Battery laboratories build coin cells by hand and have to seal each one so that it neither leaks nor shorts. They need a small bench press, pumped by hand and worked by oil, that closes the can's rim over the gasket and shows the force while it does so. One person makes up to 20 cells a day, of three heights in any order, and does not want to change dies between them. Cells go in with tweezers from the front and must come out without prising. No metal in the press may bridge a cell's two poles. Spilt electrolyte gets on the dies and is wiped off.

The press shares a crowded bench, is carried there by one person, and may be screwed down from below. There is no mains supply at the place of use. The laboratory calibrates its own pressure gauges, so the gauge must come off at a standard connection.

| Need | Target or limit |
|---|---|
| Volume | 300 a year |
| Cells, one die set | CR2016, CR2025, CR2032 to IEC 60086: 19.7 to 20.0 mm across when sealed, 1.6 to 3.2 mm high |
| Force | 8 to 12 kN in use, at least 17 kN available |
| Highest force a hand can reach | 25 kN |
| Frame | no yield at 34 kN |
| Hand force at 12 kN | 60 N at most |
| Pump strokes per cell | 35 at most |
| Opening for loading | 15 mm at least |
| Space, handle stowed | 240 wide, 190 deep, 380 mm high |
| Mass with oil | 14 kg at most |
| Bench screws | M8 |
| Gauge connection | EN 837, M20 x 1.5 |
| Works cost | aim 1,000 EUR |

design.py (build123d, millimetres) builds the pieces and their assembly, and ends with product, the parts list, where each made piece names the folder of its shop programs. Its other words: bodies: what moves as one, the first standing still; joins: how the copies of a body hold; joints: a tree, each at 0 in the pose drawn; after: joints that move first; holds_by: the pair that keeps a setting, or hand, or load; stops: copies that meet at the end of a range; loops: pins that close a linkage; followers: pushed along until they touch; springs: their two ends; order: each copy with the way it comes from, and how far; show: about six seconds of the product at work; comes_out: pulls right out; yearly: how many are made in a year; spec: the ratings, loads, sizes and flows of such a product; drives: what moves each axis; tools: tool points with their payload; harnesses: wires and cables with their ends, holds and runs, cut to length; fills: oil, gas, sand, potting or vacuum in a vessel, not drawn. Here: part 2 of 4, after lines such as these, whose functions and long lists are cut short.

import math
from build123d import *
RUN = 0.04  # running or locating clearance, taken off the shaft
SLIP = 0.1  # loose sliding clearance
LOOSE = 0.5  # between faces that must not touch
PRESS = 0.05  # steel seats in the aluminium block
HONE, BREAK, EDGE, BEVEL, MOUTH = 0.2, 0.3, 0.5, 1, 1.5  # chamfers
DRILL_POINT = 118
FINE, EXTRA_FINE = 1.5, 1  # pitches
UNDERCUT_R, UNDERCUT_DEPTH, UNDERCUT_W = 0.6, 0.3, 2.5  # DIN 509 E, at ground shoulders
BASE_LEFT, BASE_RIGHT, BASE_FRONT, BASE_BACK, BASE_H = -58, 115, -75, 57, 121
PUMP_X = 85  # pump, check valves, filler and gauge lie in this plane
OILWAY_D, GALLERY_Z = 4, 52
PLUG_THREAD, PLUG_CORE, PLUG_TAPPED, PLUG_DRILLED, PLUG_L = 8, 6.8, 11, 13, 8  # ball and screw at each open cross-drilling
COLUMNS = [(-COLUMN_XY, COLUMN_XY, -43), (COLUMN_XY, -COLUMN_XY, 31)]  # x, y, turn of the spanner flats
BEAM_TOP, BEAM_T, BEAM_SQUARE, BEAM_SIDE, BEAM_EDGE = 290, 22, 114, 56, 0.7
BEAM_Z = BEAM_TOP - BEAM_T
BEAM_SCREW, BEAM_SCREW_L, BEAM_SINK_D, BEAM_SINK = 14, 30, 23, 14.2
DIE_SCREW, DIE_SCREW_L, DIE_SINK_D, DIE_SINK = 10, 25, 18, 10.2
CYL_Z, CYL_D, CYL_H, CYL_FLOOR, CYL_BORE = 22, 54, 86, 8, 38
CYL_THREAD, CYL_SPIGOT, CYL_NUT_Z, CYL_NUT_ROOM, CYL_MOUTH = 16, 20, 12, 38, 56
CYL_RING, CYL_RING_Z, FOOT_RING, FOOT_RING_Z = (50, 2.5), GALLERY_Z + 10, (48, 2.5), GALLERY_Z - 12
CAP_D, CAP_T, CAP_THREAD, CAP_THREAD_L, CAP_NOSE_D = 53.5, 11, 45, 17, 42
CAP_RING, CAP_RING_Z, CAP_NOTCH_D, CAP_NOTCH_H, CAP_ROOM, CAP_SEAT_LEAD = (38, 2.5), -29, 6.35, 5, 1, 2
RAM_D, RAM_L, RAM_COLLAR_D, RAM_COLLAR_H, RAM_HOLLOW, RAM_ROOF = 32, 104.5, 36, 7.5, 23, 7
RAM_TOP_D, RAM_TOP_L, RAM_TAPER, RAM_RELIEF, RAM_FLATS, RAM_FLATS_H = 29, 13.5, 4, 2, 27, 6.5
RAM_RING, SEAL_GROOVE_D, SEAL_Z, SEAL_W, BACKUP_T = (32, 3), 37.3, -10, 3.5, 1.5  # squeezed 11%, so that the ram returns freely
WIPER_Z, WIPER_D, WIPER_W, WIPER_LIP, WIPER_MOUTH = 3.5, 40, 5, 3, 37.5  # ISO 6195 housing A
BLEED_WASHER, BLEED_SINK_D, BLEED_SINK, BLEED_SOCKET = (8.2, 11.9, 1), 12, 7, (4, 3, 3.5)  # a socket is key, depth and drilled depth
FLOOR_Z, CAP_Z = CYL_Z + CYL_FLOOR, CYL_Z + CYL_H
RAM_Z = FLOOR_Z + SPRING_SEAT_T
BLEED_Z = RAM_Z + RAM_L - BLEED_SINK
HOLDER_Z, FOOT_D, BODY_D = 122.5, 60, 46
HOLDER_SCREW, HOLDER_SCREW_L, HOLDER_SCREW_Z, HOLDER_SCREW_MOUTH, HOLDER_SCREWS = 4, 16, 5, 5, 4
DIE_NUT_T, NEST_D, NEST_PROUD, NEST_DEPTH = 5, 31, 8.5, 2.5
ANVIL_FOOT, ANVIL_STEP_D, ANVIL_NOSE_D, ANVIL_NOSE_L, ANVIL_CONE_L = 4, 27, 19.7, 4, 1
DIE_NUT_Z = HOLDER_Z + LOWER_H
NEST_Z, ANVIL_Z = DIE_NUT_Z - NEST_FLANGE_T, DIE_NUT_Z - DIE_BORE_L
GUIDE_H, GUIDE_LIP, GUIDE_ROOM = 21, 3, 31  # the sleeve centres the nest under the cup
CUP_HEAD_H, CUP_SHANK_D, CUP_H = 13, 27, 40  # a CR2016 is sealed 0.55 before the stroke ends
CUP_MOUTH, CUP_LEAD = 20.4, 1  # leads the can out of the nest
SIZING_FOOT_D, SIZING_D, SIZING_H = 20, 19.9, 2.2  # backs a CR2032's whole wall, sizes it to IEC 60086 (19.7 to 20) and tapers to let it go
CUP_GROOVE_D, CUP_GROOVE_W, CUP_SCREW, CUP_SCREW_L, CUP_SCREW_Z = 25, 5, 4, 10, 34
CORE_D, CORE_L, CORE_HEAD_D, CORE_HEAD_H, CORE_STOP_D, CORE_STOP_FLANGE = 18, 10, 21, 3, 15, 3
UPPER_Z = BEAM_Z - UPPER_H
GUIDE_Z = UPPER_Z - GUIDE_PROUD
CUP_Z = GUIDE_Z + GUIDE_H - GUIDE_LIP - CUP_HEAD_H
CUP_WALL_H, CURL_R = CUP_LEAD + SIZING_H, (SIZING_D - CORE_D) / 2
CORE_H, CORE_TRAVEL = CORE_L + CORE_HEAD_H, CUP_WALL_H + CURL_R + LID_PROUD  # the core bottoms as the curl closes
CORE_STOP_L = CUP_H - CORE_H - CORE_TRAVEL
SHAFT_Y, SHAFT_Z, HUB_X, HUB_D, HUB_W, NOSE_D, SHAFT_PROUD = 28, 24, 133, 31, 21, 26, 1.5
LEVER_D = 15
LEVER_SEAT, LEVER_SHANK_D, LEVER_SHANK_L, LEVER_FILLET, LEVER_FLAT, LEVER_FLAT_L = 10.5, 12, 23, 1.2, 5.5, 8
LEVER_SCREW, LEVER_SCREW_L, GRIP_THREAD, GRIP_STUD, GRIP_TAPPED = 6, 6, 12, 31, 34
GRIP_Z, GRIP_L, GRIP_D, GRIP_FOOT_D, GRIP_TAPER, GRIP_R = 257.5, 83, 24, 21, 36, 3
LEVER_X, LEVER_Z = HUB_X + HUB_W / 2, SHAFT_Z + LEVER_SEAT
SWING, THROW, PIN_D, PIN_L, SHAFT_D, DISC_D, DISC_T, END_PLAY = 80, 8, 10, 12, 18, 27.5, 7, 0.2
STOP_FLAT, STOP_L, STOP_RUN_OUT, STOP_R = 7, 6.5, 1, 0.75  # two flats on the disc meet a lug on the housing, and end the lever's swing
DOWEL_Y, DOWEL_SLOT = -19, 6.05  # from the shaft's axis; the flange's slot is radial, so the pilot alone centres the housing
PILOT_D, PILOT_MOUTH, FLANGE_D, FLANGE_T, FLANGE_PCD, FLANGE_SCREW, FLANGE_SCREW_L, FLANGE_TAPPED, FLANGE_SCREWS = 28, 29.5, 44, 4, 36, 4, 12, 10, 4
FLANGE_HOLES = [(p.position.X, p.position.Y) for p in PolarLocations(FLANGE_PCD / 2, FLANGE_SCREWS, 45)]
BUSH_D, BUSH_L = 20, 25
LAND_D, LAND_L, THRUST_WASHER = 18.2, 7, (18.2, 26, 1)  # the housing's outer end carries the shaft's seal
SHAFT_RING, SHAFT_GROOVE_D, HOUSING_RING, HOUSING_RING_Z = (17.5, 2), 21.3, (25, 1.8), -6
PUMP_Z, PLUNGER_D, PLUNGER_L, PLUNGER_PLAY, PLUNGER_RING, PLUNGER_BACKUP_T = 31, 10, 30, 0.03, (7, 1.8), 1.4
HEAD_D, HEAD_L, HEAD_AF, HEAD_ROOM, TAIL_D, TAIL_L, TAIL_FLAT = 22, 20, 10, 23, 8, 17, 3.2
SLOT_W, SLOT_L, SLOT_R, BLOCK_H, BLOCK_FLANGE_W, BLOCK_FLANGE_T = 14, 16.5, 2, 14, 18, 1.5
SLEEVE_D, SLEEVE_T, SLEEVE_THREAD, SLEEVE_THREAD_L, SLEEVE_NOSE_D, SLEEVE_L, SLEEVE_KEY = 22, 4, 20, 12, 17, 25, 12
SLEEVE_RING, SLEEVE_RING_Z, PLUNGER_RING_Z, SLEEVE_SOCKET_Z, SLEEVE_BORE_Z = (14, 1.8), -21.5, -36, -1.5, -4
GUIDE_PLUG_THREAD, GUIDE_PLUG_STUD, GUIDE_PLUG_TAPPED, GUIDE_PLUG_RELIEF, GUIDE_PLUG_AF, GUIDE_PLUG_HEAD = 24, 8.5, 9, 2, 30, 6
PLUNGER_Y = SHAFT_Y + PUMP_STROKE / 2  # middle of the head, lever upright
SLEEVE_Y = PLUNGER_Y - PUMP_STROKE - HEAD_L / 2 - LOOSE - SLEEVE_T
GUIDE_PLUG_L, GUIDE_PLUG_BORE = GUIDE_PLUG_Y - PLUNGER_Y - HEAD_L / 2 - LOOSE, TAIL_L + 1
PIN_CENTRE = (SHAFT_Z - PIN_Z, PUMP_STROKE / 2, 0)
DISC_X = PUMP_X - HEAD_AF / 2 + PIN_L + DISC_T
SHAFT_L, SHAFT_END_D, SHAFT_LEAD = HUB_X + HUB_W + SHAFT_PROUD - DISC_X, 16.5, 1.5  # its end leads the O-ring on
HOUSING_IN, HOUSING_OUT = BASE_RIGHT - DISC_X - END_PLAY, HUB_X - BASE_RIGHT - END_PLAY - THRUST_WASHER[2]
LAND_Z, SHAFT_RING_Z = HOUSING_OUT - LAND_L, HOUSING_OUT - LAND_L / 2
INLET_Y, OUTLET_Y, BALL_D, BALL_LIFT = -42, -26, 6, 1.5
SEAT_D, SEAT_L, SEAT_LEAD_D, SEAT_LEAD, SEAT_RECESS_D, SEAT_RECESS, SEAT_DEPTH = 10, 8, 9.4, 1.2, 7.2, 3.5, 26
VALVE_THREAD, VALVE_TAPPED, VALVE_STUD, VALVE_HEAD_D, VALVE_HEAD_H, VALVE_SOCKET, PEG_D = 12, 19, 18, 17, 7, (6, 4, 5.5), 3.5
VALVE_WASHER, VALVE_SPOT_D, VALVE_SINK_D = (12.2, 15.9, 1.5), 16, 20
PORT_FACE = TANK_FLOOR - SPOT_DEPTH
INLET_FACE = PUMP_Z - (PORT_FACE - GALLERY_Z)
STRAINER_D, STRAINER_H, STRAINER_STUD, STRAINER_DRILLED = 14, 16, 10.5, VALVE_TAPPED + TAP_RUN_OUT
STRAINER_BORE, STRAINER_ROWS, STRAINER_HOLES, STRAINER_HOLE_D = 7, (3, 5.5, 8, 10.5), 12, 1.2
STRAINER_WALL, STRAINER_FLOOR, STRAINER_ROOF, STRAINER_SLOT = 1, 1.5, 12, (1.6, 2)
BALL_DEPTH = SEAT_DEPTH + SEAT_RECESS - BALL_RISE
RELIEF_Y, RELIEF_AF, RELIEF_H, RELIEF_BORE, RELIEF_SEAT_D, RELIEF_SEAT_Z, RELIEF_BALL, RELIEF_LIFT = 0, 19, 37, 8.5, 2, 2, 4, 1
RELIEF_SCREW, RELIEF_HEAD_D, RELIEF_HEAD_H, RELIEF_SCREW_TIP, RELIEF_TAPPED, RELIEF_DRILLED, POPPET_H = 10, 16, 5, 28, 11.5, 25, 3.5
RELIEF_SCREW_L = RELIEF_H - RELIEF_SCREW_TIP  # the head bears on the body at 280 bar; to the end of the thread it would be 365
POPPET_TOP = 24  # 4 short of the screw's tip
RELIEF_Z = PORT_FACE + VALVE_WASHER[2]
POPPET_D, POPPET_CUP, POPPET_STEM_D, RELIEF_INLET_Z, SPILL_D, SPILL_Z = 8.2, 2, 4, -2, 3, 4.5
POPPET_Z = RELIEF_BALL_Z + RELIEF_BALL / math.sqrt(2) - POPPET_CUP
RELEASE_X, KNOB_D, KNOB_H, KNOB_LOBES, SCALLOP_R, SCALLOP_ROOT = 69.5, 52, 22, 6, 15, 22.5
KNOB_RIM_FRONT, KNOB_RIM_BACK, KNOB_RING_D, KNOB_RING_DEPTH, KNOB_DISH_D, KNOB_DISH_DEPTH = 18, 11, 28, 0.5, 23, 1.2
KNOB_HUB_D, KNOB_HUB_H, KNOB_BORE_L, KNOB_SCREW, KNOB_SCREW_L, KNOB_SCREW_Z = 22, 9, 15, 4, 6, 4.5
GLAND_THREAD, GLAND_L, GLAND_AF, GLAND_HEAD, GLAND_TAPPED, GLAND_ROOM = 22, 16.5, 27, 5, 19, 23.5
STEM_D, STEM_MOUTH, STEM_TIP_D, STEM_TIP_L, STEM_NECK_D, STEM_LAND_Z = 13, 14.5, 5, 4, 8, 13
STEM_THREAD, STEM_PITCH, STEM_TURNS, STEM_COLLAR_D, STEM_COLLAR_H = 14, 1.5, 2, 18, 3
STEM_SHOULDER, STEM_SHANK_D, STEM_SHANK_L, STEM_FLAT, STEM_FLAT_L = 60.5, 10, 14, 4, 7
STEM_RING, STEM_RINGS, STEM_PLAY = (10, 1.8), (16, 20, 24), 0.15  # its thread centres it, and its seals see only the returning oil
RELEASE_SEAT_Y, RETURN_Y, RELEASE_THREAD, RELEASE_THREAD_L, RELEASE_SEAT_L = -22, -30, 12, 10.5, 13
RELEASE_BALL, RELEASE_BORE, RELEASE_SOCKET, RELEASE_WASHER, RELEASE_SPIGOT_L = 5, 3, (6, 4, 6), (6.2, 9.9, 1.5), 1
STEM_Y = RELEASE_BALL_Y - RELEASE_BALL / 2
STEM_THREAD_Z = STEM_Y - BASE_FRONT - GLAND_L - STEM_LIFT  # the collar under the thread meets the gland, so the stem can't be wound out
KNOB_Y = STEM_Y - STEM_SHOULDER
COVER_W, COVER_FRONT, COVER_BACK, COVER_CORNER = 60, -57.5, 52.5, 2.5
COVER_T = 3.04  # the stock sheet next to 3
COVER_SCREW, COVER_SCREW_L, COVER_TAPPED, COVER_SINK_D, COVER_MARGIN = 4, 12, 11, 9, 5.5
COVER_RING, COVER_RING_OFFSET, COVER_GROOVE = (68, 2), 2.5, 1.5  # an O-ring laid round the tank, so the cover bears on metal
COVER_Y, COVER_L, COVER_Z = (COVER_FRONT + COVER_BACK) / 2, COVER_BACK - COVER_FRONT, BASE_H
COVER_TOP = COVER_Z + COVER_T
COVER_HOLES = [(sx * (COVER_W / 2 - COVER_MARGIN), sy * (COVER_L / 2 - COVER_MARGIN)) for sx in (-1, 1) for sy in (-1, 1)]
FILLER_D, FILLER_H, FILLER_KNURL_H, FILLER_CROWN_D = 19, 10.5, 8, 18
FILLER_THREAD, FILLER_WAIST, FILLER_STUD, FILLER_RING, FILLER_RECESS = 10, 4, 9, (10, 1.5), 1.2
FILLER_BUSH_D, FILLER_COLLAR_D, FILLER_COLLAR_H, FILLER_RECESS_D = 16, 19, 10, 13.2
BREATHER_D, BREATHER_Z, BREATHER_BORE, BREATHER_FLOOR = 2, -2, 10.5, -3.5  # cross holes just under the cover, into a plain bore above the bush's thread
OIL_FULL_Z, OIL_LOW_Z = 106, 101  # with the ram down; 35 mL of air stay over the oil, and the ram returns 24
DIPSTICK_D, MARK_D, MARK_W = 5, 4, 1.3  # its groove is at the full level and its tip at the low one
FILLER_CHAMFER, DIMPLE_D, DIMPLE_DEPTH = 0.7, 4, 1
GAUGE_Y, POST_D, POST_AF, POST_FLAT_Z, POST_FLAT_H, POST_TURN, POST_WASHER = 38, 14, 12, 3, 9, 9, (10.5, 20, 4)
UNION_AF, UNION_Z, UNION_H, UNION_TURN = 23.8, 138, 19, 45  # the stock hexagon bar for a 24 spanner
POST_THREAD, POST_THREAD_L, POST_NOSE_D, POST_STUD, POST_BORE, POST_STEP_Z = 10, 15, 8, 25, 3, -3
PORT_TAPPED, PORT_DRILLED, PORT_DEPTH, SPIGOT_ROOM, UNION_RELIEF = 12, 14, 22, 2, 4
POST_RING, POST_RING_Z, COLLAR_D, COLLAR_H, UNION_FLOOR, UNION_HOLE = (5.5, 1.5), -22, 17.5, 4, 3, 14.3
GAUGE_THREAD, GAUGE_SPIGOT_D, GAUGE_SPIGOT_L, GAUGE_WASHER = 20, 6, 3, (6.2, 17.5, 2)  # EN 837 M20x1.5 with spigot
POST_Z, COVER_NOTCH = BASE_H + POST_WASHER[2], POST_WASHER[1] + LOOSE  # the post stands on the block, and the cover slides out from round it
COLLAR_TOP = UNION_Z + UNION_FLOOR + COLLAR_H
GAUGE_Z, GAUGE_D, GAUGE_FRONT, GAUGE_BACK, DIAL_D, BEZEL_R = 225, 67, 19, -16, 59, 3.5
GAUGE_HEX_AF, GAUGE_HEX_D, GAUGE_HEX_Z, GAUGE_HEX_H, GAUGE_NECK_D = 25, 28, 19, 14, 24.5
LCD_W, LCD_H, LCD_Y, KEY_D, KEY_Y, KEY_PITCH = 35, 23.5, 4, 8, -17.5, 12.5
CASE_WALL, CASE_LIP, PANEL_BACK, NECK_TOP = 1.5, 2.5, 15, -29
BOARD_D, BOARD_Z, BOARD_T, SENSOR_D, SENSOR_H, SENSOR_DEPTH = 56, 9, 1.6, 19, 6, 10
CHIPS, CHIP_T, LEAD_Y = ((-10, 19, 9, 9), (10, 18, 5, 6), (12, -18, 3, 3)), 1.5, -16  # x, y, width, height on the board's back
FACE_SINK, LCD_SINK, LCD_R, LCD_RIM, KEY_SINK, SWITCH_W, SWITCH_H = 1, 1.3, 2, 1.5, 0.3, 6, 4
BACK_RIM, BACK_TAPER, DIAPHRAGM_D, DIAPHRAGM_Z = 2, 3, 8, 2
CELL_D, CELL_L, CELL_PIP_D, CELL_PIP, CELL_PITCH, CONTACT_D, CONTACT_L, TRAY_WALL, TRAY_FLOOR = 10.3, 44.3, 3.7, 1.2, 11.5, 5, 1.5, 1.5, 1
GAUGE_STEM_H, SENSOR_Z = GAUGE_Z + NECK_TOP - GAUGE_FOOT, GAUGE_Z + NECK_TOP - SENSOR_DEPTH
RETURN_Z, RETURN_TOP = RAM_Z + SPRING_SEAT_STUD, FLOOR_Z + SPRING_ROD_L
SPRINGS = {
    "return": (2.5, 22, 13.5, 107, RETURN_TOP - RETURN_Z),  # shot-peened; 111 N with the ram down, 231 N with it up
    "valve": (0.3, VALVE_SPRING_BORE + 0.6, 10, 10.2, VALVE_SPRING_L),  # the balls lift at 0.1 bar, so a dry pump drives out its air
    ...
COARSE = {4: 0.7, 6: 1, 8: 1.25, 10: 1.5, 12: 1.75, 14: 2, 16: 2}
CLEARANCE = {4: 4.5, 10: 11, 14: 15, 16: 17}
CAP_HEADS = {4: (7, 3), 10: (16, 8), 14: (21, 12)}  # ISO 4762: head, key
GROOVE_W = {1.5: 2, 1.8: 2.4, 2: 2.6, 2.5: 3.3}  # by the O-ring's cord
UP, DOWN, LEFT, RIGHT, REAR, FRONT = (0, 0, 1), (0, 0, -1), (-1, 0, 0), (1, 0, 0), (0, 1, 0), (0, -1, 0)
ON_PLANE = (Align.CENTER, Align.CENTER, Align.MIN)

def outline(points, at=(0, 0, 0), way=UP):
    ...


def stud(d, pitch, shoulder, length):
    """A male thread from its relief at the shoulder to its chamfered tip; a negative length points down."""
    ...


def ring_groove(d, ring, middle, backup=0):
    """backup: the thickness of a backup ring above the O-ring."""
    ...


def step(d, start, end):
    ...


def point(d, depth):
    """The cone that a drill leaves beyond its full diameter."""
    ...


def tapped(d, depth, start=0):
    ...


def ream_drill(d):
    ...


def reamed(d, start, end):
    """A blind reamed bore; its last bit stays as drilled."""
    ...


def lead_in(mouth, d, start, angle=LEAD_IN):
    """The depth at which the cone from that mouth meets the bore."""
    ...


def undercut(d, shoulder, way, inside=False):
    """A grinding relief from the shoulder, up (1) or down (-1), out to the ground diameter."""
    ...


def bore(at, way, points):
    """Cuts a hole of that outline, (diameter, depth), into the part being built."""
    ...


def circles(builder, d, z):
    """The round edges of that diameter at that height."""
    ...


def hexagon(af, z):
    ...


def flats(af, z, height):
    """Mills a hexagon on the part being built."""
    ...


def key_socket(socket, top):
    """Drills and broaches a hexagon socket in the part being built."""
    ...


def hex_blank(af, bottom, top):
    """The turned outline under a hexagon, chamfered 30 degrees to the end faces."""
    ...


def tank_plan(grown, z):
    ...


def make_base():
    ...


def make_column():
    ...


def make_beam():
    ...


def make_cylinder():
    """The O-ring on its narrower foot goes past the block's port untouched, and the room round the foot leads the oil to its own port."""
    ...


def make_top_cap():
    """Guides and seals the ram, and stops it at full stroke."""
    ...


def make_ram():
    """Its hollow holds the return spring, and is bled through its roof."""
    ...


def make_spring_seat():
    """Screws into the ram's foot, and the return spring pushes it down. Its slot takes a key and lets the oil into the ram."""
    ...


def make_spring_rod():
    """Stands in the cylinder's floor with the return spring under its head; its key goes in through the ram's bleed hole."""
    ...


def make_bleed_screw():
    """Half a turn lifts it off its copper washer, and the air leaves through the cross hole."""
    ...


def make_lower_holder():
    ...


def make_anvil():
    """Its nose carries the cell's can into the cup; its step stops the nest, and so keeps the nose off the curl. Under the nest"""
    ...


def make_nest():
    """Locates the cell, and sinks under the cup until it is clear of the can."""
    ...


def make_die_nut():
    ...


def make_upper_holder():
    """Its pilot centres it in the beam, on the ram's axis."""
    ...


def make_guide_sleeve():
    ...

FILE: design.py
def make_sealing_cup():
    """One unbroken bore takes the whole can and sizes it, and its curved shoulder rolls the rim over the gasket"""
    head, shank = NEST_D - SLIP, CUP_SHANK_D - RUN
    relief, below, above = undercut(shank, CUP_HEAD_H, 1), CUP_SCREW_Z - CUP_GROOVE_W / 2, CUP_SCREW_Z + CUP_GROOVE_W / 2
    with BuildPart() as cup:
        revolve(outline([(CUP_MOUTH, 0), (head, 0, BREAK), (head, CUP_HEAD_H, BREAK), *relief, (shank, below),
                         *step(CUP_GROOVE_D, below, above), (shank, above), (shank, CUP_H, EDGE),
                         *step(CORE_HEAD_D, CUP_H, CORE_L), (CORE_D, CORE_L), (CORE_D, CUP_WALL_H), (SIZING_D, CUP_WALL_H), (SIZING_FOOT_D, CUP_LEAD)]), Axis.Z)
        fillet(circles(cup, *relief[0]), UNDERCUT_R)
        with Locations((0, 0, CUP_WALL_H)):
            Torus(CORE_D / 2, CURL_R, mode=Mode.SUBTRACT)
    return cup.part


def make_core():
    """Insulates the cell's lid from the cup, shares the load with the curl once it bottoms, and pushes the sealed cell out"""
    d, head = CORE_D - 2 * SLIP, CORE_HEAD_D - LOOSE
    with BuildPart() as core:
        revolve(outline([(0, 0), (d, 0, BREAK), (d, CORE_L), (head, CORE_L), (head, CORE_H, BREAK), (0, CORE_H)]), Axis.Z)
    return core.part


def make_core_stop():
    """Guides the core's spring and takes the core's load to the holder; with the die off the beam, the die screw runs in against it to free a stuck cell"""
    flange, under = CORE_HEAD_D - 2 * SLIP, CORE_STOP_L - CORE_STOP_FLANGE
    with BuildPart() as stop:
        revolve(outline([(0, 0), (CORE_STOP_D, 0, HONE), (CORE_STOP_D, under), (flange, under, BREAK), (flange, CORE_STOP_L, BREAK), (0, CORE_STOP_L)]), Axis.Z)
    return stop.part


# Pump
def make_pump_sleeve():
    nose = SLEEVE_NOSE_D - RUN
    with BuildPart() as sleeve:
        revolve(outline([(PLUNGER_D, -SLEEVE_L, BREAK), (nose, -SLEEVE_L, EDGE), *ring_groove(nose, SLEEVE_RING, SLEEVE_RING_Z), (nose, -SLEEVE_THREAD_L),
                         *stud(SLEEVE_THREAD, EXTRA_FINE, 0, -SLEEVE_THREAD_L)[::-1], (SLEEVE_D, 0), (SLEEVE_D, SLEEVE_T, EDGE),
                         *step(SLEEVE_KEY + 2 * SLIP, SLEEVE_T, SLEEVE_SOCKET_Z), (PLUNGER_D, SLEEVE_BORE_Z)]), Axis.Z)
        extrude(hexagon(SLEEVE_KEY + SLIP, 0), SLEEVE_T, mode=Mode.SUBTRACT)
    return sleeve.part


def make_plunger():
    d, tail, half = PLUNGER_D - PLUNGER_PLAY, TAIL_D - SLIP, HEAD_L / 2
    front, back = undercut(d, -half, -1), undercut(tail, half, 1)
    with BuildPart() as plunger:
        revolve(outline([(0, -half - PLUNGER_L), (d, -half - PLUNGER_L, EDGE), *ring_groove(d, PLUNGER_RING, PLUNGER_RING_Z, PLUNGER_BACKUP_T), *front[::-1],
                         (HEAD_D, -half, EDGE), (HEAD_D, half, EDGE), *back, (tail, half + TAIL_L, EDGE), (0, half + TAIL_L)]), Axis.Z)
        fillet(circles(plunger, *front[0]) + circles(plunger, *back[0]), UNDERCUT_R)
        with GridLocations(HEAD_AF + HEAD_D, 0, 2, 1):
            Box(HEAD_D, HEAD_D, HEAD_L, mode=Mode.SUBTRACT)
        with BuildSketch(Plane.YZ):  # the slide block runs across this slot
            RectangleRounded(SLOT_L, SLOT_W, SLOT_R)
        extrude(amount=HEAD_AF, both=True, mode=Mode.SUBTRACT)
        with Locations((TAIL_FLAT + TAIL_D / 2, 0, half + UNDERCUT_R)):  # lets the oil out from behind the tail
            Box(TAIL_D, TAIL_D, TAIL_L, align=ON_PLANE, mode=Mode.SUBTRACT)
    return plunger.part


def block_plan(width, corner):
    with BuildSketch() as plan:
        Rectangle(BLOCK_H, width)
        chamfer(plan.vertices(), corner)
    return plan.sketch


def make_slide_block():
    """Turns on the eccentric pin and slides in the plunger's slot, at 22 N/mm2 when the relief valve opens; its chamfers clear the slot's round corners."""
    with BuildPart() as block:
        extrude(block_plan(BLOCK_FLANGE_W, BEVEL), BLOCK_FLANGE_T)
        extrude(block_plan(SLOT_W - SLIP, SLOT_R), -HEAD_AF)
        bore((0, 0, BLOCK_FLANGE_T), DOWN, [(PIN_D + 2 * EDGE, 0), *step(PIN_D, EDGE, BLOCK_FLANGE_T + HEAD_AF)])
    return block.part


def make_guide_plug():
    """Shuts the eccentric's room and bears the plunger's tail; its pilot holds it in line with the sleeve."""
    pilot, neck = HEAD_ROOM - RUN, -GUIDE_PLUG_STUD - GUIDE_PLUG_RELIEF
    thread = stud(GUIDE_PLUG_THREAD, EXTRA_FINE, 0, -GUIDE_PLUG_STUD)[::-1]
    with BuildPart() as plug:
        revolve(outline([(0, -GUIDE_PLUG_L), (pilot, -GUIDE_PLUG_L, EDGE), (pilot, neck), (thread[0][0], neck), *thread,
                         *hex_blank(GUIDE_PLUG_AF, 0, GUIDE_PLUG_HEAD), (0, GUIDE_PLUG_HEAD)]), Axis.Z)
        flats(GUIDE_PLUG_AF, 0, GUIDE_PLUG_HEAD)
        bore((0, 0, -GUIDE_PLUG_L), UP, [(TAIL_D + 2 * EDGE, 0), *reamed(TAIL_D, EDGE, GUIDE_PLUG_BORE)])
    return plug.part


def make_eccentric_shaft():
    d, pin, tip = SHAFT_D - RUN, PIN_D - RUN, -DISC_T - PIN_L
    journal_relief, pin_relief = undercut(d, 0, 1), undercut(pin, -DISC_T, -1)
    with BuildPart() as shaft:
        revolve(outline([(0, -DISC_T), (DISC_D, -DISC_T), (DISC_D, 0, BREAK), *journal_relief, (d, SHAFT_L - SHAFT_LEAD), (SHAFT_END_D, SHAFT_L), (0, SHAFT_L)]), Axis.Z)
        revolve(outline([(0, tip), (pin, tip, EDGE), *pin_relief[::-1], (0, -DISC_T)], PIN_CENTRE), Axis(PIN_CENTRE, UP))
        fillet(circles(shaft, *journal_relief[0]) + circles(shaft, *pin_relief[0]), UNDERCUT_R)
        for turn in (0, -SWING):  # the stop flats run out in the journal's relief
            with BuildSketch(Plane.XZ.rotated((0, 0, turn))), Locations((STOP_FLAT, STOP_RUN_OUT)):
                RectangleRounded(DISC_D, 2 * DISC_T, STOP_R, align=(Align.MIN, Align.MAX))
            extrude(amount=DISC_D, both=True, mode=Mode.SUBTRACT)
        bore((SHAFT_D / 2, 0, LEVER_X - DISC_X), LEFT, step(LEVER_SHANK_D, 0, SHAFT_D))  # the lever's shank goes through here and pins the hub
        bore((0, 0, SHAFT_L), DOWN, step(LEVER_SCREW, 0, SHAFT_L + DISC_X - LEVER_X))
    return shaft.part


def make_shaft_housing():
    """The bush lies on the oil side of the shaft's seal. The lug on its inner end stops the lever both ways, so that pin and plunger never do."""
    pilot, half, lug = PILOT_D - RUN, GROOVE_W[SHAFT_RING[1]] / 2, -HOUSING_IN - STOP_L
    with BuildPart() as housing:
        revolve(outline([(BUSH_D, BREAK - HOUSING_IN), *step(BUSH_D + 2 * BREAK, -HOUSING_IN, lug), (pilot, lug, EDGE), *ring_groove(pilot, HOUSING_RING, HOUSING_RING_Z),
                         (pilot, 0), (FLANGE_D, 0, BREAK), (FLANGE_D, FLANGE_T, EDGE),
                         (NOSE_D, FLANGE_T), (NOSE_D, HOUSING_OUT, BREAK), (LAND_D, HOUSING_OUT, BREAK), (LAND_D, SHAFT_RING_Z + half),
                         *step(SHAFT_GROOVE_D, SHAFT_RING_Z + half, SHAFT_RING_Z - half), *step(LAND_D, SHAFT_RING_Z - half, LAND_Z), (BUSH_D, LAND_Z)]), Axis.Z)
        with Locations((STOP_FLAT - PILOT_D / 2, 0, lug)):
            Box(PILOT_D, PILOT_D, STOP_L, align=ON_PLANE, mode=Mode.SUBTRACT)
        with Locations(*[(u, v, FLANGE_T) for u, v in FLANGE_HOLES]):
            Hole(CLEARANCE[FLANGE_SCREW] / 2, FLANGE_T)
        with BuildSketch():  # slot for the dowel, open to the rim
            SlotCenterPoint((0, -FLANGE_D / 2), (0, DOWEL_Y + LOOSE), DOWEL_SLOT)
        extrude(amount=FLANGE_T, mode=Mode.SUBTRACT)
    return housing.part


# Lever
def make_hub():
    with BuildPart() as hub:
        revolve(outline([(SHAFT_D, 0, BREAK), (HUB_D, 0, BEVEL), (HUB_D, HUB_W, BEVEL), (SHAFT_D, HUB_W, BREAK)]), Axis.Z)
        bore((-HUB_D / 2, 0, HUB_W / 2), RIGHT, step(LEVER_D, 0, HUB_D / 2) + reamed(LEVER_SHANK_D, HUB_D / 2, HUB_D / 2 - LEVER_SEAT + LEVER_SHANK_L))
    return hub.part


def make_lever():
    """Hardened and tempered, with a plain ground shank: a hand's full force bends it at 315 N/mm2, and 520 in the fillet."""
    d, shank, length = LEVER_D - RUN, LEVER_SHANK_D - RUN, GRIP_Z - LEVER_Z
    with BuildPart() as lever:
        revolve(outline([(0, -LEVER_SHANK_L), (shank, -LEVER_SHANK_L, BEVEL), (shank, 0), (d, 0, HONE), (d, length, BREAK),
                         *stud(GRIP_THREAD, COARSE[GRIP_THREAD], length, GRIP_STUD), (0, length + GRIP_STUD)]), Axis.Z)
        fillet(circles(lever, shank, 0), LEVER_FILLET)
        with Locations((LEVER_FLAT + LEVER_SHANK_D / 2, 0, -LEVER_SEAT)):  # flat for the set screw, on the neutral axis
            Box(LEVER_SHANK_D, LEVER_SHANK_D, LEVER_FLAT_L, mode=Mode.SUBTRACT)
    return lever.part


def make_grip():
    with BuildPart() as grip:
        revolve(outline([(0, 0), (GRIP_FOOT_D, 0, EDGE), *step(GRIP_D, GRIP_TAPER, GRIP_L), (0, GRIP_L)]), Axis.Z)
        fillet(grip.edges().sort_by(Axis.Z)[-1], GRIP_R)
        bore((0, 0, 0), UP, tapped(GRIP_THREAD, GRIP_TAPPED))
    return grip.part


# Valves
def make_valve_seat():
    """The ball closes on the edge of the bore, and the pressure drives the seat onto its floor; z = 0 is the mouth."""
    with BuildPart() as seat:
        revolve(outline([(OILWAY_D, -SEAT_L), (SEAT_LEAD_D, -SEAT_L), *step(SEAT_D + PRESS, SEAT_LEAD - SEAT_L, 0), *step(SEAT_RECESS_D, 0, -SEAT_RECESS), (OILWAY_D, -SEAT_RECESS)]), Axis.Z)
    return seat.part


def make_valve_screw():
    """Shuts a check valve's bore; its peg guides the spring and limits the ball's lift."""
    tip = -(VALVE_WASHER[2] + BALL_DEPTH - BALL_D / 2 - BALL_LIFT)
    with BuildPart() as screw:
        revolve(outline([(0, VALVE_HEAD_H), (VALVE_HEAD_D, VALVE_HEAD_H, EDGE), (VALVE_HEAD_D, 0), *stud(VALVE_THREAD, FINE, 0, -VALVE_STUD),
                         (PEG_D, -VALVE_STUD), (PEG_D, tip, BREAK), (0, tip)]), Axis.Z)
        key_socket(VALVE_SOCKET, VALVE_HEAD_H)
    return screw.part


def make_relief_body():
    threaded, cone = RELIEF_H - RELIEF_TAPPED, (OILWAY_D - RELIEF_SEAT_D) / 2 / math.tan(math.radians(DRILL_POINT / 2))
    with BuildPart() as body:
        revolve(outline([(OILWAY_D, -VALVE_STUD), *stud(VALVE_THREAD, FINE, 0, -VALVE_STUD)[::-1], *hex_blank(RELIEF_AF, 0, RELIEF_H),
                         *step(RELIEF_SCREW, RELIEF_H, threaded), *step(RELIEF_BORE, threaded, RELIEF_SEAT_Z), *step(RELIEF_SEAT_D, RELIEF_SEAT_Z, RELIEF_INLET_Z + cone), (OILWAY_D, RELIEF_INLET_Z)]), Axis.Z)
        flats(RELIEF_AF, 0, RELIEF_H)
        bore((0, RELIEF_AF / 2, SPILL_Z), FRONT, step(SPILL_D, 0, RELIEF_AF))  # spills into the tank
    return body.part


def make_relief_poppet():
    top = POPPET_TOP - POPPET_Z
    with BuildPart() as poppet:
        revolve(outline([(0, POPPET_CUP), (2 * POPPET_CUP, 0), (POPPET_D, 0, BREAK), (POPPET_D, POPPET_H), (POPPET_STEM_D, POPPET_H), (POPPET_STEM_D, top, BREAK), (0, top)]), Axis.Z)
    return poppet.part


def make_relief_screw():
    """Its head bears on the relief body, so that the valve can't be set higher."""
    with BuildPart() as screw:
        revolve(outline([(0, RELIEF_HEAD_H), (RELIEF_HEAD_D, RELIEF_HEAD_H, EDGE), (RELIEF_HEAD_D, 0),
                         *stud(RELIEF_SCREW, COARSE[RELIEF_SCREW], 0, -RELIEF_SCREW_L), (0, -RELIEF_SCREW_L)]), Axis.Z)
        key_socket(BLEED_SOCKET, RELIEF_HEAD_H)
    return screw.part


def make_release_seat():
    """Screws down onto the copper washer that its spigot carries. The key ends short of the sealing edge, and the socket then guides the ball."""
    nose, spigot, tip = RELEASE_THREAD - 1.5 * EXTRA_FINE, RELEASE_WASHER[0] - SLIP, -RELEASE_SEAT_L - RELEASE_SPIGOT_L
    key, depth, edge = RELEASE_SOCKET
    with BuildPart() as seat:
        revolve(outline([(RELEASE_THREAD, 0, EDGE), (RELEASE_THREAD, -RELEASE_THREAD_L, EDGE), *step(nose, -RELEASE_THREAD_L, -RELEASE_SEAT_L),
                         *step(spigot, -RELEASE_SEAT_L, tip), *step(RELEASE_BORE, tip, -edge), *step(key + 2 * SLIP, -edge, 0)]), Axis.Z)
        extrude(hexagon(key + SLIP, 0), -depth, mode=Mode.SUBTRACT)
    return seat.part


def make_release_gland():
    """The stem's greased brass nut, which is renewed when it wears; it also keeps the stem in."""
    with BuildPart() as gland:
        revolve(outline([(STEM_THREAD, -GLAND_L, BREAK), *stud(GLAND_THREAD, FINE, 0, -GLAND_L)[::-1], *hex_blank(GLAND_AF, 0, GLAND_HEAD), (STEM_THREAD, GLAND_HEAD, BREAK)]), Axis.Z)
        flats(GLAND_AF, 0, GLAND_HEAD)
    return gland.part


def make_release_stem():
    d, shank, collar, top = STEM_D - STEM_PLAY, STEM_SHANK_D - RUN, STEM_THREAD_Z - STEM_COLLAR_H, STEM_SHOULDER + STEM_SHANK_L
    with BuildPart() as stem:
        revolve(outline([(0, 0), (STEM_TIP_D, 0, BREAK), (STEM_TIP_D, STEM_TIP_L), *step(STEM_NECK_D, lead_in(STEM_NECK_D, STEM_TIP_D, STEM_TIP_L), STEM_LAND_Z),
                         (d, STEM_LAND_Z, EDGE), *[p for z in STEM_RINGS for p in ring_groove(d, STEM_RING, z)], (d, collar),
                         (STEM_COLLAR_D, collar, BREAK), (STEM_COLLAR_D, STEM_THREAD_Z, BREAK), *stud(STEM_THREAD, STEM_PITCH, STEM_THREAD_Z, STEM_SHOULDER - STEM_THREAD_Z),
                         (shank, STEM_SHOULDER), (shank, top, EDGE), (0, top)]), Axis.Z)
        with Locations((0, -STEM_FLAT - STEM_SHANK_D / 2, STEM_SHOULDER + KNOB_SCREW_Z)):  # flat for the knob's set screw
            Box(STEM_SHANK_D, STEM_SHANK_D, STEM_FLAT_L, mode=Mode.SUBTRACT)
    return stem.part


def make_knob():
    rim, ring = KNOB_D / 2, KNOB_RING_D / 2
    with BuildPart() as knob:
        with BuildSketch(Plane.XZ):
            with BuildLine():
                Polyline((ring, KNOB_H), (0, KNOB_H), (0, 0), (KNOB_HUB_D / 2 - EDGE, 0), (KNOB_HUB_D / 2, EDGE),
                         (KNOB_HUB_D / 2, KNOB_HUB_H), (rim, KNOB_RIM_BACK), (rim, KNOB_RIM_FRONT))
                TangentArc((ring, KNOB_H), (rim, KNOB_RIM_FRONT), tangent=(1, 0))
            make_face()
        revolve(axis=Axis.Z)
        bore((0, 0, KNOB_H), DOWN, [(KNOB_RING_D, 0), (KNOB_RING_D - 2 * EDGE, KNOB_RING_DEPTH), (KNOB_DISH_D, KNOB_RING_DEPTH), (KNOB_DISH_D - 2 * EDGE, KNOB_DISH_DEPTH)])
        with PolarLocations(SCALLOP_ROOT + SCALLOP_R, KNOB_LOBES):
            Cylinder(SCALLOP_R, KNOB_H, align=ON_PLANE, mode=Mode.SUBTRACT)
        bore((0, 0, 0), UP, [(STEM_SHANK_D + 2 * EDGE, 0), *reamed(STEM_SHANK_D, EDGE, KNOB_BORE_L), *point(ream_drill(STEM_SHANK_D), KNOB_BORE_L)])
        bore((0, -KNOB_HUB_D / 2, KNOB_SCREW_Z), REAR, step(KNOB_SCREW, 0, KNOB_HUB_D / 2))
    return knob.part


# Tank cover, filler and gauge fittings
def cover_plan():
    with BuildSketch() as plan:
        Rectangle(COVER_W, COVER_L)
        chamfer(plan.vertices(), COVER_CORNER)
    return plan.sketch


def make_tank_cover():
    with BuildPart() as cover:
        extrude(cover_plan(), COVER_T)
        with BuildSketch():  # notch for the gauge post, open to the rear
            with Locations((0, COVER_L / 2)):
                SlotCenterToCenter(2 * (COVER_BACK - GAUGE_Y), COVER_NOTCH, rotation=90)
        extrude(amount=COVER_T, mode=Mode.SUBTRACT)
        with Locations(*[(x, y, COVER_T) for x, y in COVER_HOLES]):
            CounterSinkHole(CLEARANCE[COVER_SCREW] / 2, COVER_SINK_D / 2, counter_sink_angle=90)
        with Locations((0, INLET_Y - COVER_Y, COVER_T)):
            Hole(FILLER_BUSH_D / 2)
    return cover.part

def make_filler_bush():
    """Silver-brazed into the cover from below to give the filler its thread and hold its O-ring; its cross holes open into the air at the top of the tank"""
    floor = COVER_T - FILLER_RECESS
    with BuildPart() as bush:
        revolve(outline([(FILLER_THREAD, -FILLER_COLLAR_H, EDGE), (FILLER_COLLAR_D, -FILLER_COLLAR_H, EDGE), (FILLER_COLLAR_D, 0),
                         (FILLER_BUSH_D - SLIP, 0), (FILLER_BUSH_D - SLIP, COVER_T, BREAK), *step(FILLER_RECESS_D, COVER_T, floor),
                         *step(BREATHER_BORE, floor, BREATHER_FLOOR), (FILLER_THREAD, BREATHER_FLOOR)]), Axis.Z)
        bore((FILLER_COLLAR_D / 2, 0, BREATHER_Z), LEFT, step(BREATHER_D, 0, FILLER_COLLAR_D))
    return bush.part


def make_filler_screw():
    """Knurled on its rim. One turn lifts it off the O-ring, and the tank breathes past its waist. Waist and dipstick are"""
    thread = stud(FILLER_THREAD, EXTRA_FINE, -FILLER_WAIST, -FILLER_STUD)
    mark, tip = OIL_FULL_Z - COVER_TOP, OIL_LOW_Z - COVER_TOP
    above, below = mark + MARK_W / 2, mark - MARK_W / 2
    with BuildPart() as filler:
        revolve(outline([(0, FILLER_H), (FILLER_CROWN_D, FILLER_H, FILLER_CHAMFER), (FILLER_CROWN_D, FILLER_KNURL_H), (FILLER_D, FILLER_KNURL_H), (FILLER_D, 0, FILLER_CHAMFER),
                         (thread[0][0], 0), *thread[1:], *step(DIPSTICK_D, -FILLER_WAIST - FILLER_STUD, above), *step(MARK_D, above, below),
                         (DIPSTICK_D, below), (DIPSTICK_D, tip, EDGE), (0, tip)]), Axis.Z)
        bore((0, 0, FILLER_H), DOWN, step(DIMPLE_D, 0, DIMPLE_DEPTH) + point(DIMPLE_D, DIMPLE_DEPTH))
    return filler.part


def make_gauge_post():
    nose, top = POST_NOSE_D - RUN, COLLAR_TOP - POST_Z
    under = top - COLLAR_H
    with BuildPart() as post:
        revolve(outline([(POST_BORE, -POST_STUD), (nose, -POST_STUD, BREAK), *ring_groove(nose, POST_RING, POST_RING_Z), (nose, -POST_THREAD_L),
                         *stud(POST_THREAD, EXTRA_FINE, 0, -POST_THREAD_L)[::-1], *step(POST_D, 0, under), (COLLAR_D, under), (COLLAR_D, top, BREAK),
                         *step(GAUGE_SPIGOT_D + LOOSE, top, top - SPIGOT_ROOM), *step(OILWAY_D, top - SPIGOT_ROOM, POST_STEP_Z), (POST_BORE, POST_STEP_Z - BREAK)]), Axis.Z)
        with Locations((0, 0, POST_FLAT_Z)), GridLocations(0, POST_AF + POST_D, 1, 2):  # spanner flats
            Box(POST_D, POST_D, POST_FLAT_H, align=ON_PLANE, mode=Mode.SUBTRACT)
    return post.part


def make_union_nut():
    """Draws the gauge onto the post at any angle, so that it faces the operator."""
    with BuildPart() as nut:
        revolve(outline([(UNION_HOLE, 0), *hex_blank(UNION_AF, 0, UNION_H), (GAUGE_THREAD, UNION_H, EDGE), (GAUGE_THREAD, UNION_FLOOR + UNION_RELIEF),
                         *step(GAUGE_THREAD + LOOSE, UNION_FLOOR + UNION_RELIEF, UNION_FLOOR), (UNION_HOLE, UNION_FLOOR)]), Axis.Z)
        flats(UNION_AF, 0, UNION_H)
    return nut.part


# Coil springs
def tube(inside, outside, length):
    with BuildPart() as ring:
        with BuildSketch():
            Circle(outside / 2)
            Circle(inside / 2, mode=Mode.SUBTRACT)
        extrude(amount=length)
    return ring.part


def coil(name):
    wire, outside, _, _, fitted = SPRINGS[name]
    return tube(outside - 2 * wire, outside, fitted)


def make_return_spring():
    return coil("return")


def make_valve_spring():
    return coil("valve")


def make_relief_spring():
    return coil("relief")


def make_nest_spring():
    return coil("nest")


def make_guide_spring():
    return coil("guide")


def make_core_spring():
    return coil("core")


# Parts of the bought gauge
def make_gauge_case():
    with BuildPart() as case:
        with Locations((0, 0, GAUGE_BACK + CASE_WALL)):
            Cylinder(GAUGE_D / 2, GAUGE_FRONT - GAUGE_BACK - CASE_WALL, align=ON_PLANE)
        fillet(case.edges().sort_by(Axis.Z)[-1], BEZEL_R)
        bore((0, 0, GAUGE_FRONT), DOWN, [(DIAL_D + 2 * EDGE, 0), *step(DIAL_D, EDGE, CASE_LIP), *step(GAUGE_D - 2 * CASE_WALL, CASE_LIP, GAUGE_FRONT - GAUGE_BACK)])
        bore((0, -GAUGE_D / 2, 0), REAR, step(GAUGE_NECK_D, 0, GAUGE_D / 4))
    return case.part


def make_gauge_back():
    """Comes off to change the cells"""
    rim = GAUGE_D - 2 * CASE_WALL
    with BuildPart() as back:
        revolve(outline([(0, 0), (GAUGE_D - 2 * BACK_TAPER, 0), *step(GAUGE_D, CASE_WALL - EDGE, CASE_WALL),
                         *step(rim, CASE_WALL, CASE_WALL + BACK_RIM), *step(rim - 2 * CASE_WALL, CASE_WALL + BACK_RIM, CASE_WALL), (0, CASE_WALL)]), Axis.Z)
    return back.part


def keys():
    return [(k * KEY_PITCH, KEY_Y) for k in (-1, 0, 1)]


def make_gauge_face():
    lip, front = GAUGE_FRONT - CASE_LIP - PANEL_BACK, GAUGE_FRONT - FACE_SINK - PANEL_BACK
    with BuildPart() as face:
        revolve(outline([(0, 0), *step(GAUGE_D - 2 * CASE_WALL, 0, lip), *step(DIAL_D, lip, front), (0, front)]), Axis.Z)
        with BuildSketch():
            with Locations((0, LCD_Y)):
                RectangleRounded(LCD_W, LCD_H, LCD_R)
            with Locations(*keys()):
                Circle(KEY_D / 2 + SLIP)
        extrude(amount=front, mode=Mode.SUBTRACT)
    return face.part


def make_gauge_display():
    behind = PANEL_BACK - BOARD_Z - BOARD_T
    with BuildPart() as display:
        Box(LCD_W + 2 * LCD_RIM, LCD_H + 2 * LCD_RIM, behind, align=ON_PLANE)
        with BuildSketch(Plane.XY.offset(behind)):
            RectangleRounded(LCD_W, LCD_H, LCD_R)
        extrude(amount=GAUGE_FRONT - LCD_SINK - PANEL_BACK)
    return display.part


def make_gauge_key():
    with BuildPart() as key:
        Box(SWITCH_W, SWITCH_W, SWITCH_H, align=ON_PLANE)
        with Locations((0, 0, SWITCH_H)):
            Cylinder(KEY_D / 2, GAUGE_FRONT - KEY_SINK - BOARD_Z - BOARD_T - SWITCH_H, align=ON_PLANE)
        fillet(key.edges().sort_by(Axis.Z)[-1], EDGE)
    return key.part


def make_gauge_board():
    """Processor, bridge amplifier and regulator on the back"""
    with BuildPart() as board:
        Cylinder(BOARD_D / 2, BOARD_T, align=ON_PLANE)
        with BuildSketch():
            for x, y, w, h in CHIPS:
                with Locations((x, y)):
                    Rectangle(w, h)
        extrude(amount=-CHIP_T)
    return board.part


def make_gauge_cell_holder():
    """Two AAA cells between their contacts, soldered to the board"""
    room = CELL_L + 2 * CONTACT_L
    with BuildPart() as holder:
        Box(room + 2 * TRAY_WALL, 2 * CELL_PITCH + TRAY_WALL, CELL_D + TRAY_FLOOR, align=ON_PLANE)
        with Locations((0, 0, TRAY_FLOOR)), GridLocations(0, CELL_PITCH, 1, 2):
            Box(room, CELL_D + 2 * SLIP, CELL_D, align=ON_PLANE, mode=Mode.SUBTRACT)
        with Locations((0, 0, TRAY_FLOOR + CELL_D / 2)), GridLocations(CELL_L + CONTACT_L, CELL_PITCH, 2, 2):
            Cylinder(CONTACT_D / 2, CONTACT_L, rotation=(0, 90, 0))
    return holder.part


def make_gauge_cell():
    end = CELL_L / 2
    with BuildPart() as cell:
        revolve(outline([(0, -end), (CELL_D, -end, EDGE), (CELL_D, end - CELL_PIP, EDGE), *step(CELL_PIP_D, end - CELL_PIP, end), (0, end)]), Axis.Z)
    return cell.part


def make_gauge_stem():
    neck, floor = GAUGE_HEX_Z + GAUGE_HEX_H, GAUGE_STEM_H - SENSOR_DEPTH
    with BuildPart() as stem:
        revolve(outline([(POST_BORE, -GAUGE_SPIGOT_L), *step(GAUGE_SPIGOT_D, -GAUGE_SPIGOT_L, 0), *stud(GAUGE_THREAD, FINE, GAUGE_HEX_Z, -GAUGE_HEX_Z)[::-1],
                         (GAUGE_HEX_D, GAUGE_HEX_Z, BEVEL), (GAUGE_HEX_D, neck, BEVEL), *step(GAUGE_NECK_D, neck, GAUGE_STEM_H), *step(SENSOR_D, GAUGE_STEM_H, floor), (POST_BORE, floor)]), Axis.Z)
        flats(GAUGE_HEX_AF, GAUGE_HEX_Z, GAUGE_HEX_H)
    return stem.part


def make_gauge_sensor():
    """A strain bridge on a diaphragm, welded into the stem"""
    with BuildPart() as sensor:
        revolve(outline([(0, DIAPHRAGM_Z), *step(DIAPHRAGM_D, DIAPHRAGM_Z, 0), *step(SENSOR_D, 0, SENSOR_H), (0, SENSOR_H)]), Axis.Z)
    return sensor.part


# Standard parts
def cap_screw(d, length):
    head, key = CAP_HEADS[d]
    with BuildPart() as screw:
        revolve(outline([(0, -length), (d, -length, min(0.6, d / 10)), (d, 0), (head, 0), (head, d, d / 12), (0, d)]), Axis.Z)
        extrude(hexagon(key, d), -0.55 * d, mode=Mode.SUBTRACT)
    return screw.part


def countersunk_screw(d, length):
    head = 2.24 * d
    with BuildPart() as screw:
        revolve(outline([(0, -length), (d, -length, 0.4), (d, (d - head) / 2), (head, 0), (0, 0)]), Axis.Z)
        extrude(hexagon(2.5, 0), -1.8, mode=Mode.SUBTRACT)
    return screw.part


def set_screw(d, length):
    with BuildPart() as screw:
        revolve(outline([(0, -length), (d, -length, min(0.6, 0.12 * d)), (d, 0, 0.08 * d), (0, 0)]), Axis.Z)
        extrude(hexagon(d / 2, 0), -0.39 * length, mode=Mode.SUBTRACT)
    return screw.part


def thin_nut(d, af):
    with BuildPart() as nut:
        revolve(outline([(d, 0), *hex_blank(af, 0, d / 2), (d, d / 2)]), Axis.Z)
        flats(af, 0, d / 2)
    return nut.part


def ball(d):
    with BuildPart() as part:
        Sphere(d / 2)
    return part.part


def o_ring(inside, cord):
    with BuildPart() as ring:
        Torus((inside + cord) / 2, cord / 2)
    return ring.part


def make_cover_ring():
    """A round O-ring as it lies in its groove"""
    path = tank_plan(COVER_RING_OFFSET, 0).wire()
    with BuildPart() as ring:
        with BuildSketch(Plane(origin=path @ 0, z_dir=path % 0)):
            Circle(COVER_RING[1] / 2)
        sweep(path=path)
    return ring.part


def backup_ring(inside, outside, thickness):
    with BuildPart() as ring:
        add(tube(inside, outside, thickness))
        with Locations((outside / 2, 0, thickness / 2)):  # scarf cut
            Box(outside - inside + 2, 0.3, 10, rotation=(60, 0, 0), mode=Mode.SUBTRACT)
    return ring.part


def dowel(d, length):
    with BuildPart() as pin:
        revolve(outline([(0, 0), (d, 0, 0.1 * d), (d, length, 0.1 * d), (0, length)]), Axis.Z)
    return pin.part


def make_wiper():
    with BuildPart() as wiper:
        revolve(outline([(RAM_D + 1, 0), *step(WIPER_D, 0, WIPER_W), (WIPER_MOUTH - 2 * SLIP, WIPER_W),
                         (RAM_D + 0.6, WIPER_W + WIPER_LIP), (RAM_D - 0.4, WIPER_W + WIPER_LIP), (RAM_D + 1, WIPER_W / 2)]), Axis.Z)
    return wiper.part


def make_shaft_bush():
    with BuildPart() as bush:
        revolve(outline([*step(SHAFT_D, -BUSH_L, 0), (BUSH_D, 0, BREAK), (BUSH_D, -BUSH_L, BREAK)]), Axis.Z)
    return bush.part


def make_strainer():
    """A perforated basket lined with gauze; it unscrews for cleaning"""
    with BuildPart() as strainer:
        revolve(outline([(0, STRAINER_H), (STRAINER_D, STRAINER_H, EDGE), (STRAINER_D, 0), *stud(VALVE_THREAD, FINE, 0, -STRAINER_STUD),
                         *step(STRAINER_BORE, -STRAINER_STUD, STRAINER_FLOOR), *step(STRAINER_D - 2 * STRAINER_WALL, STRAINER_FLOOR, STRAINER_ROOF), (0, STRAINER_ROOF)]), Axis.Z)
        with Locations(*[(0, 0, z) for z in STRAINER_ROWS]), PolarLocations(STRAINER_D / 2, STRAINER_HOLES, 180 / STRAINER_HOLES):
            Cylinder(STRAINER_HOLE_D / 2, 4 * STRAINER_WALL, rotation=(0, 90, 0), mode=Mode.SUBTRACT)
        with Locations((0, 0, STRAINER_H)):  # screwdriver slot
            Box(2 * STRAINER_D, STRAINER_SLOT[0], 2 * STRAINER_SLOT[1], mode=Mode.SUBTRACT)
    return strainer.part


# Where the modules stand: z of each frame is the axis of its pieces
TO_RIGHT, TO_REAR, TO_FRONT, FLIP = Rot(0, 90, 0), Rot(-90, 0, 0), Rot(90, 0, 0), Rot(180, 0, 0)
INLET = Pos(PUMP_X, INLET_Y, INLET_FACE) * FLIP
OUTLET = Pos(PUMP_X, OUTLET_Y, PORT_FACE)
RELIEF = Pos(PUMP_X, RELIEF_Y, RELIEF_Z)
RELEASE = Pos(RELEASE_X, RELEASE_SEAT_Y, GALLERY_Z) * TO_FRONT
STEM = Pos(RELEASE_X, STEM_Y, GALLERY_Z) * TO_FRONT
KNOB = Pos(RELEASE_X, KNOB_Y, GALLERY_Z) * TO_FRONT
SLEEVE = Pos(PUMP_X, SLEEVE_Y, PUMP_Z) * TO_REAR
PLUNGER = Pos(PUMP_X, PLUNGER_Y, PUMP_Z) * TO_REAR
HOUSING = Pos(BASE_RIGHT, SHAFT_Y, SHAFT_Z) * TO_RIGHT
PLUGS = [Pos(PUMP_X, BASE_BACK, GALLERY_Z) * TO_REAR, Pos(BASE_RIGHT, 0, GALLERY_Z) * TO_RIGHT]
GAUGE = Pos(PUMP_X, GAUGE_Y, GAUGE_Z) * TO_FRONT

if __name__ == "__main__":
    column, seat, valve_ball, valve_screw = make_column(), make_valve_seat(), ball(BALL_D), make_valve_screw()
    beam_screw, housing_screw = cap_screw(BEAM_SCREW, BEAM_SCREW_L), cap_screw(FLANGE_SCREW, FLANGE_SCREW_L)
    cover_screw, holder_screw, plug_screw = countersunk_screw(COVER_SCREW, COVER_SCREW_L), set_screw(HOLDER_SCREW, HOLDER_SCREW_L), set_screw(PLUG_THREAD, PLUG_L)
    stem_ring, valve_washer, valve_spring = o_ring(*STEM_RING), tube(*VALVE_WASHER), make_valve_spring()
    key, cell = make_gauge_key(), make_gauge_cell()
    assembly = Compound(children=[
        make_base(),  # Base-1
        *[Pos(x, y, BASE_H) * Rot(0, 0, turn) * column for x, y, turn in COLUMNS],  # Column
        Pos(0, 0, BEAM_Z) * make_beam(),  # Beam-1
        *[Pos(x, y, BEAM_TOP - BEAM_SINK) * beam_screw for x, y, _ in COLUMNS],  # Beam screw

        Pos(0, 0, CYL_Z) * make_cylinder(),  # Cylinder-1
        Pos(0, 0, CYL_RING_Z) * o_ring(*CYL_RING),  # Cylinder O-ring-1
        Pos(0, 0, FOOT_RING_Z) * o_ring(*FOOT_RING),  # Cylinder foot O-ring-1
        Pos(0, 0, CYL_NUT_Z) * FLIP * thin_nut(CYL_THREAD, 24),  # Cylinder nut-1
        Pos(0, 0, CAP_Z) * make_top_cap(),  # Top cap-1
        Pos(0, 0, CAP_Z + CAP_RING_Z) * o_ring(*CAP_RING),  # Cap O-ring-1
        Pos(0, 0, CAP_Z + CAP_RING_Z + GROOVE_W[CAP_RING[1]] / 2) * backup_ring(CAP_RING[0], CAP_NOSE_D, BACKUP_T),  # Cap backup ring-1
        Pos(0, 0, CAP_Z + SEAL_Z + SEAL_W / 2) * o_ring(*RAM_RING),  # Ram O-ring-1
        Pos(0, 0, CAP_Z + SEAL_Z + SEAL_W) * backup_ring(RAM_D, SEAL_GROOVE_D, BACKUP_T),  # Backup ring-1
        Pos(0, 0, CAP_Z + WIPER_Z) * make_wiper(),  # Wiper-1
        Pos(0, 0, RAM_Z) * make_ram(),  # Ram-1
        Pos(0, 0, RAM_Z) * make_spring_seat(),  # Spring seat-1
        Pos(0, 0, FLOOR_Z) * make_spring_rod(),  # Spring rod-1
        Pos(0, 0, RETURN_Z) * make_return_spring(),  # Return spring-1
        Pos(0, 0, BLEED_Z) * tube(*BLEED_WASHER),  # Bleed washer-1
        Pos(0, 0, BLEED_Z + BLEED_WASHER[2]) * make_bleed_screw(),  # Bleed screw-1

        Pos(0, 0, HOLDER_Z) * make_lower_holder(),  # Lower holder-1
        *[Pos(0, 0, HOLDER_Z + HOLDER_SCREW_Z) * place * TO_RIGHT * holder_screw for place in PolarLocations((RAM_TOP_D - RUN) / 2 + HOLDER_SCREW_L, HOLDER_SCREWS)],  # Holder screw
        Pos(0, 0, ANVIL_Z) * make_anvil(),  # Anvil-1
        Pos(0, 0, ANVIL_Z + ANVIL_FOOT) * make_nest_spring(),  # Nest spring-1
        Pos(0, 0, NEST_Z) * make_nest(),  # Nest-1
        Pos(0, 0, DIE_NUT_Z) * make_die_nut(),  # Die nut-1
        Pos(0, 0, UPPER_Z) * make_upper_holder(),  # Upper holder-1
        Pos(0, 0, BEAM_TOP - DIE_SINK) * cap_screw(DIE_SCREW, DIE_SCREW_L),  # Die screw-1
        Pos(0, 0, CUP_Z) * make_sealing_cup(),  # Sealing cup-1
        Pos(0, CUP_GROOVE_D / 2 + CUP_SCREW_L, CUP_Z + CUP_SCREW_Z) * TO_REAR * set_screw(CUP_SCREW, CUP_SCREW_L),  # Cup screw-1
        Pos(0, 0, GUIDE_Z) * make_guide_sleeve(),  # Guide sleeve-1
        Pos(0, 0, GUIDE_Z + GUIDE_H) * make_guide_spring(),  # Guide spring-1
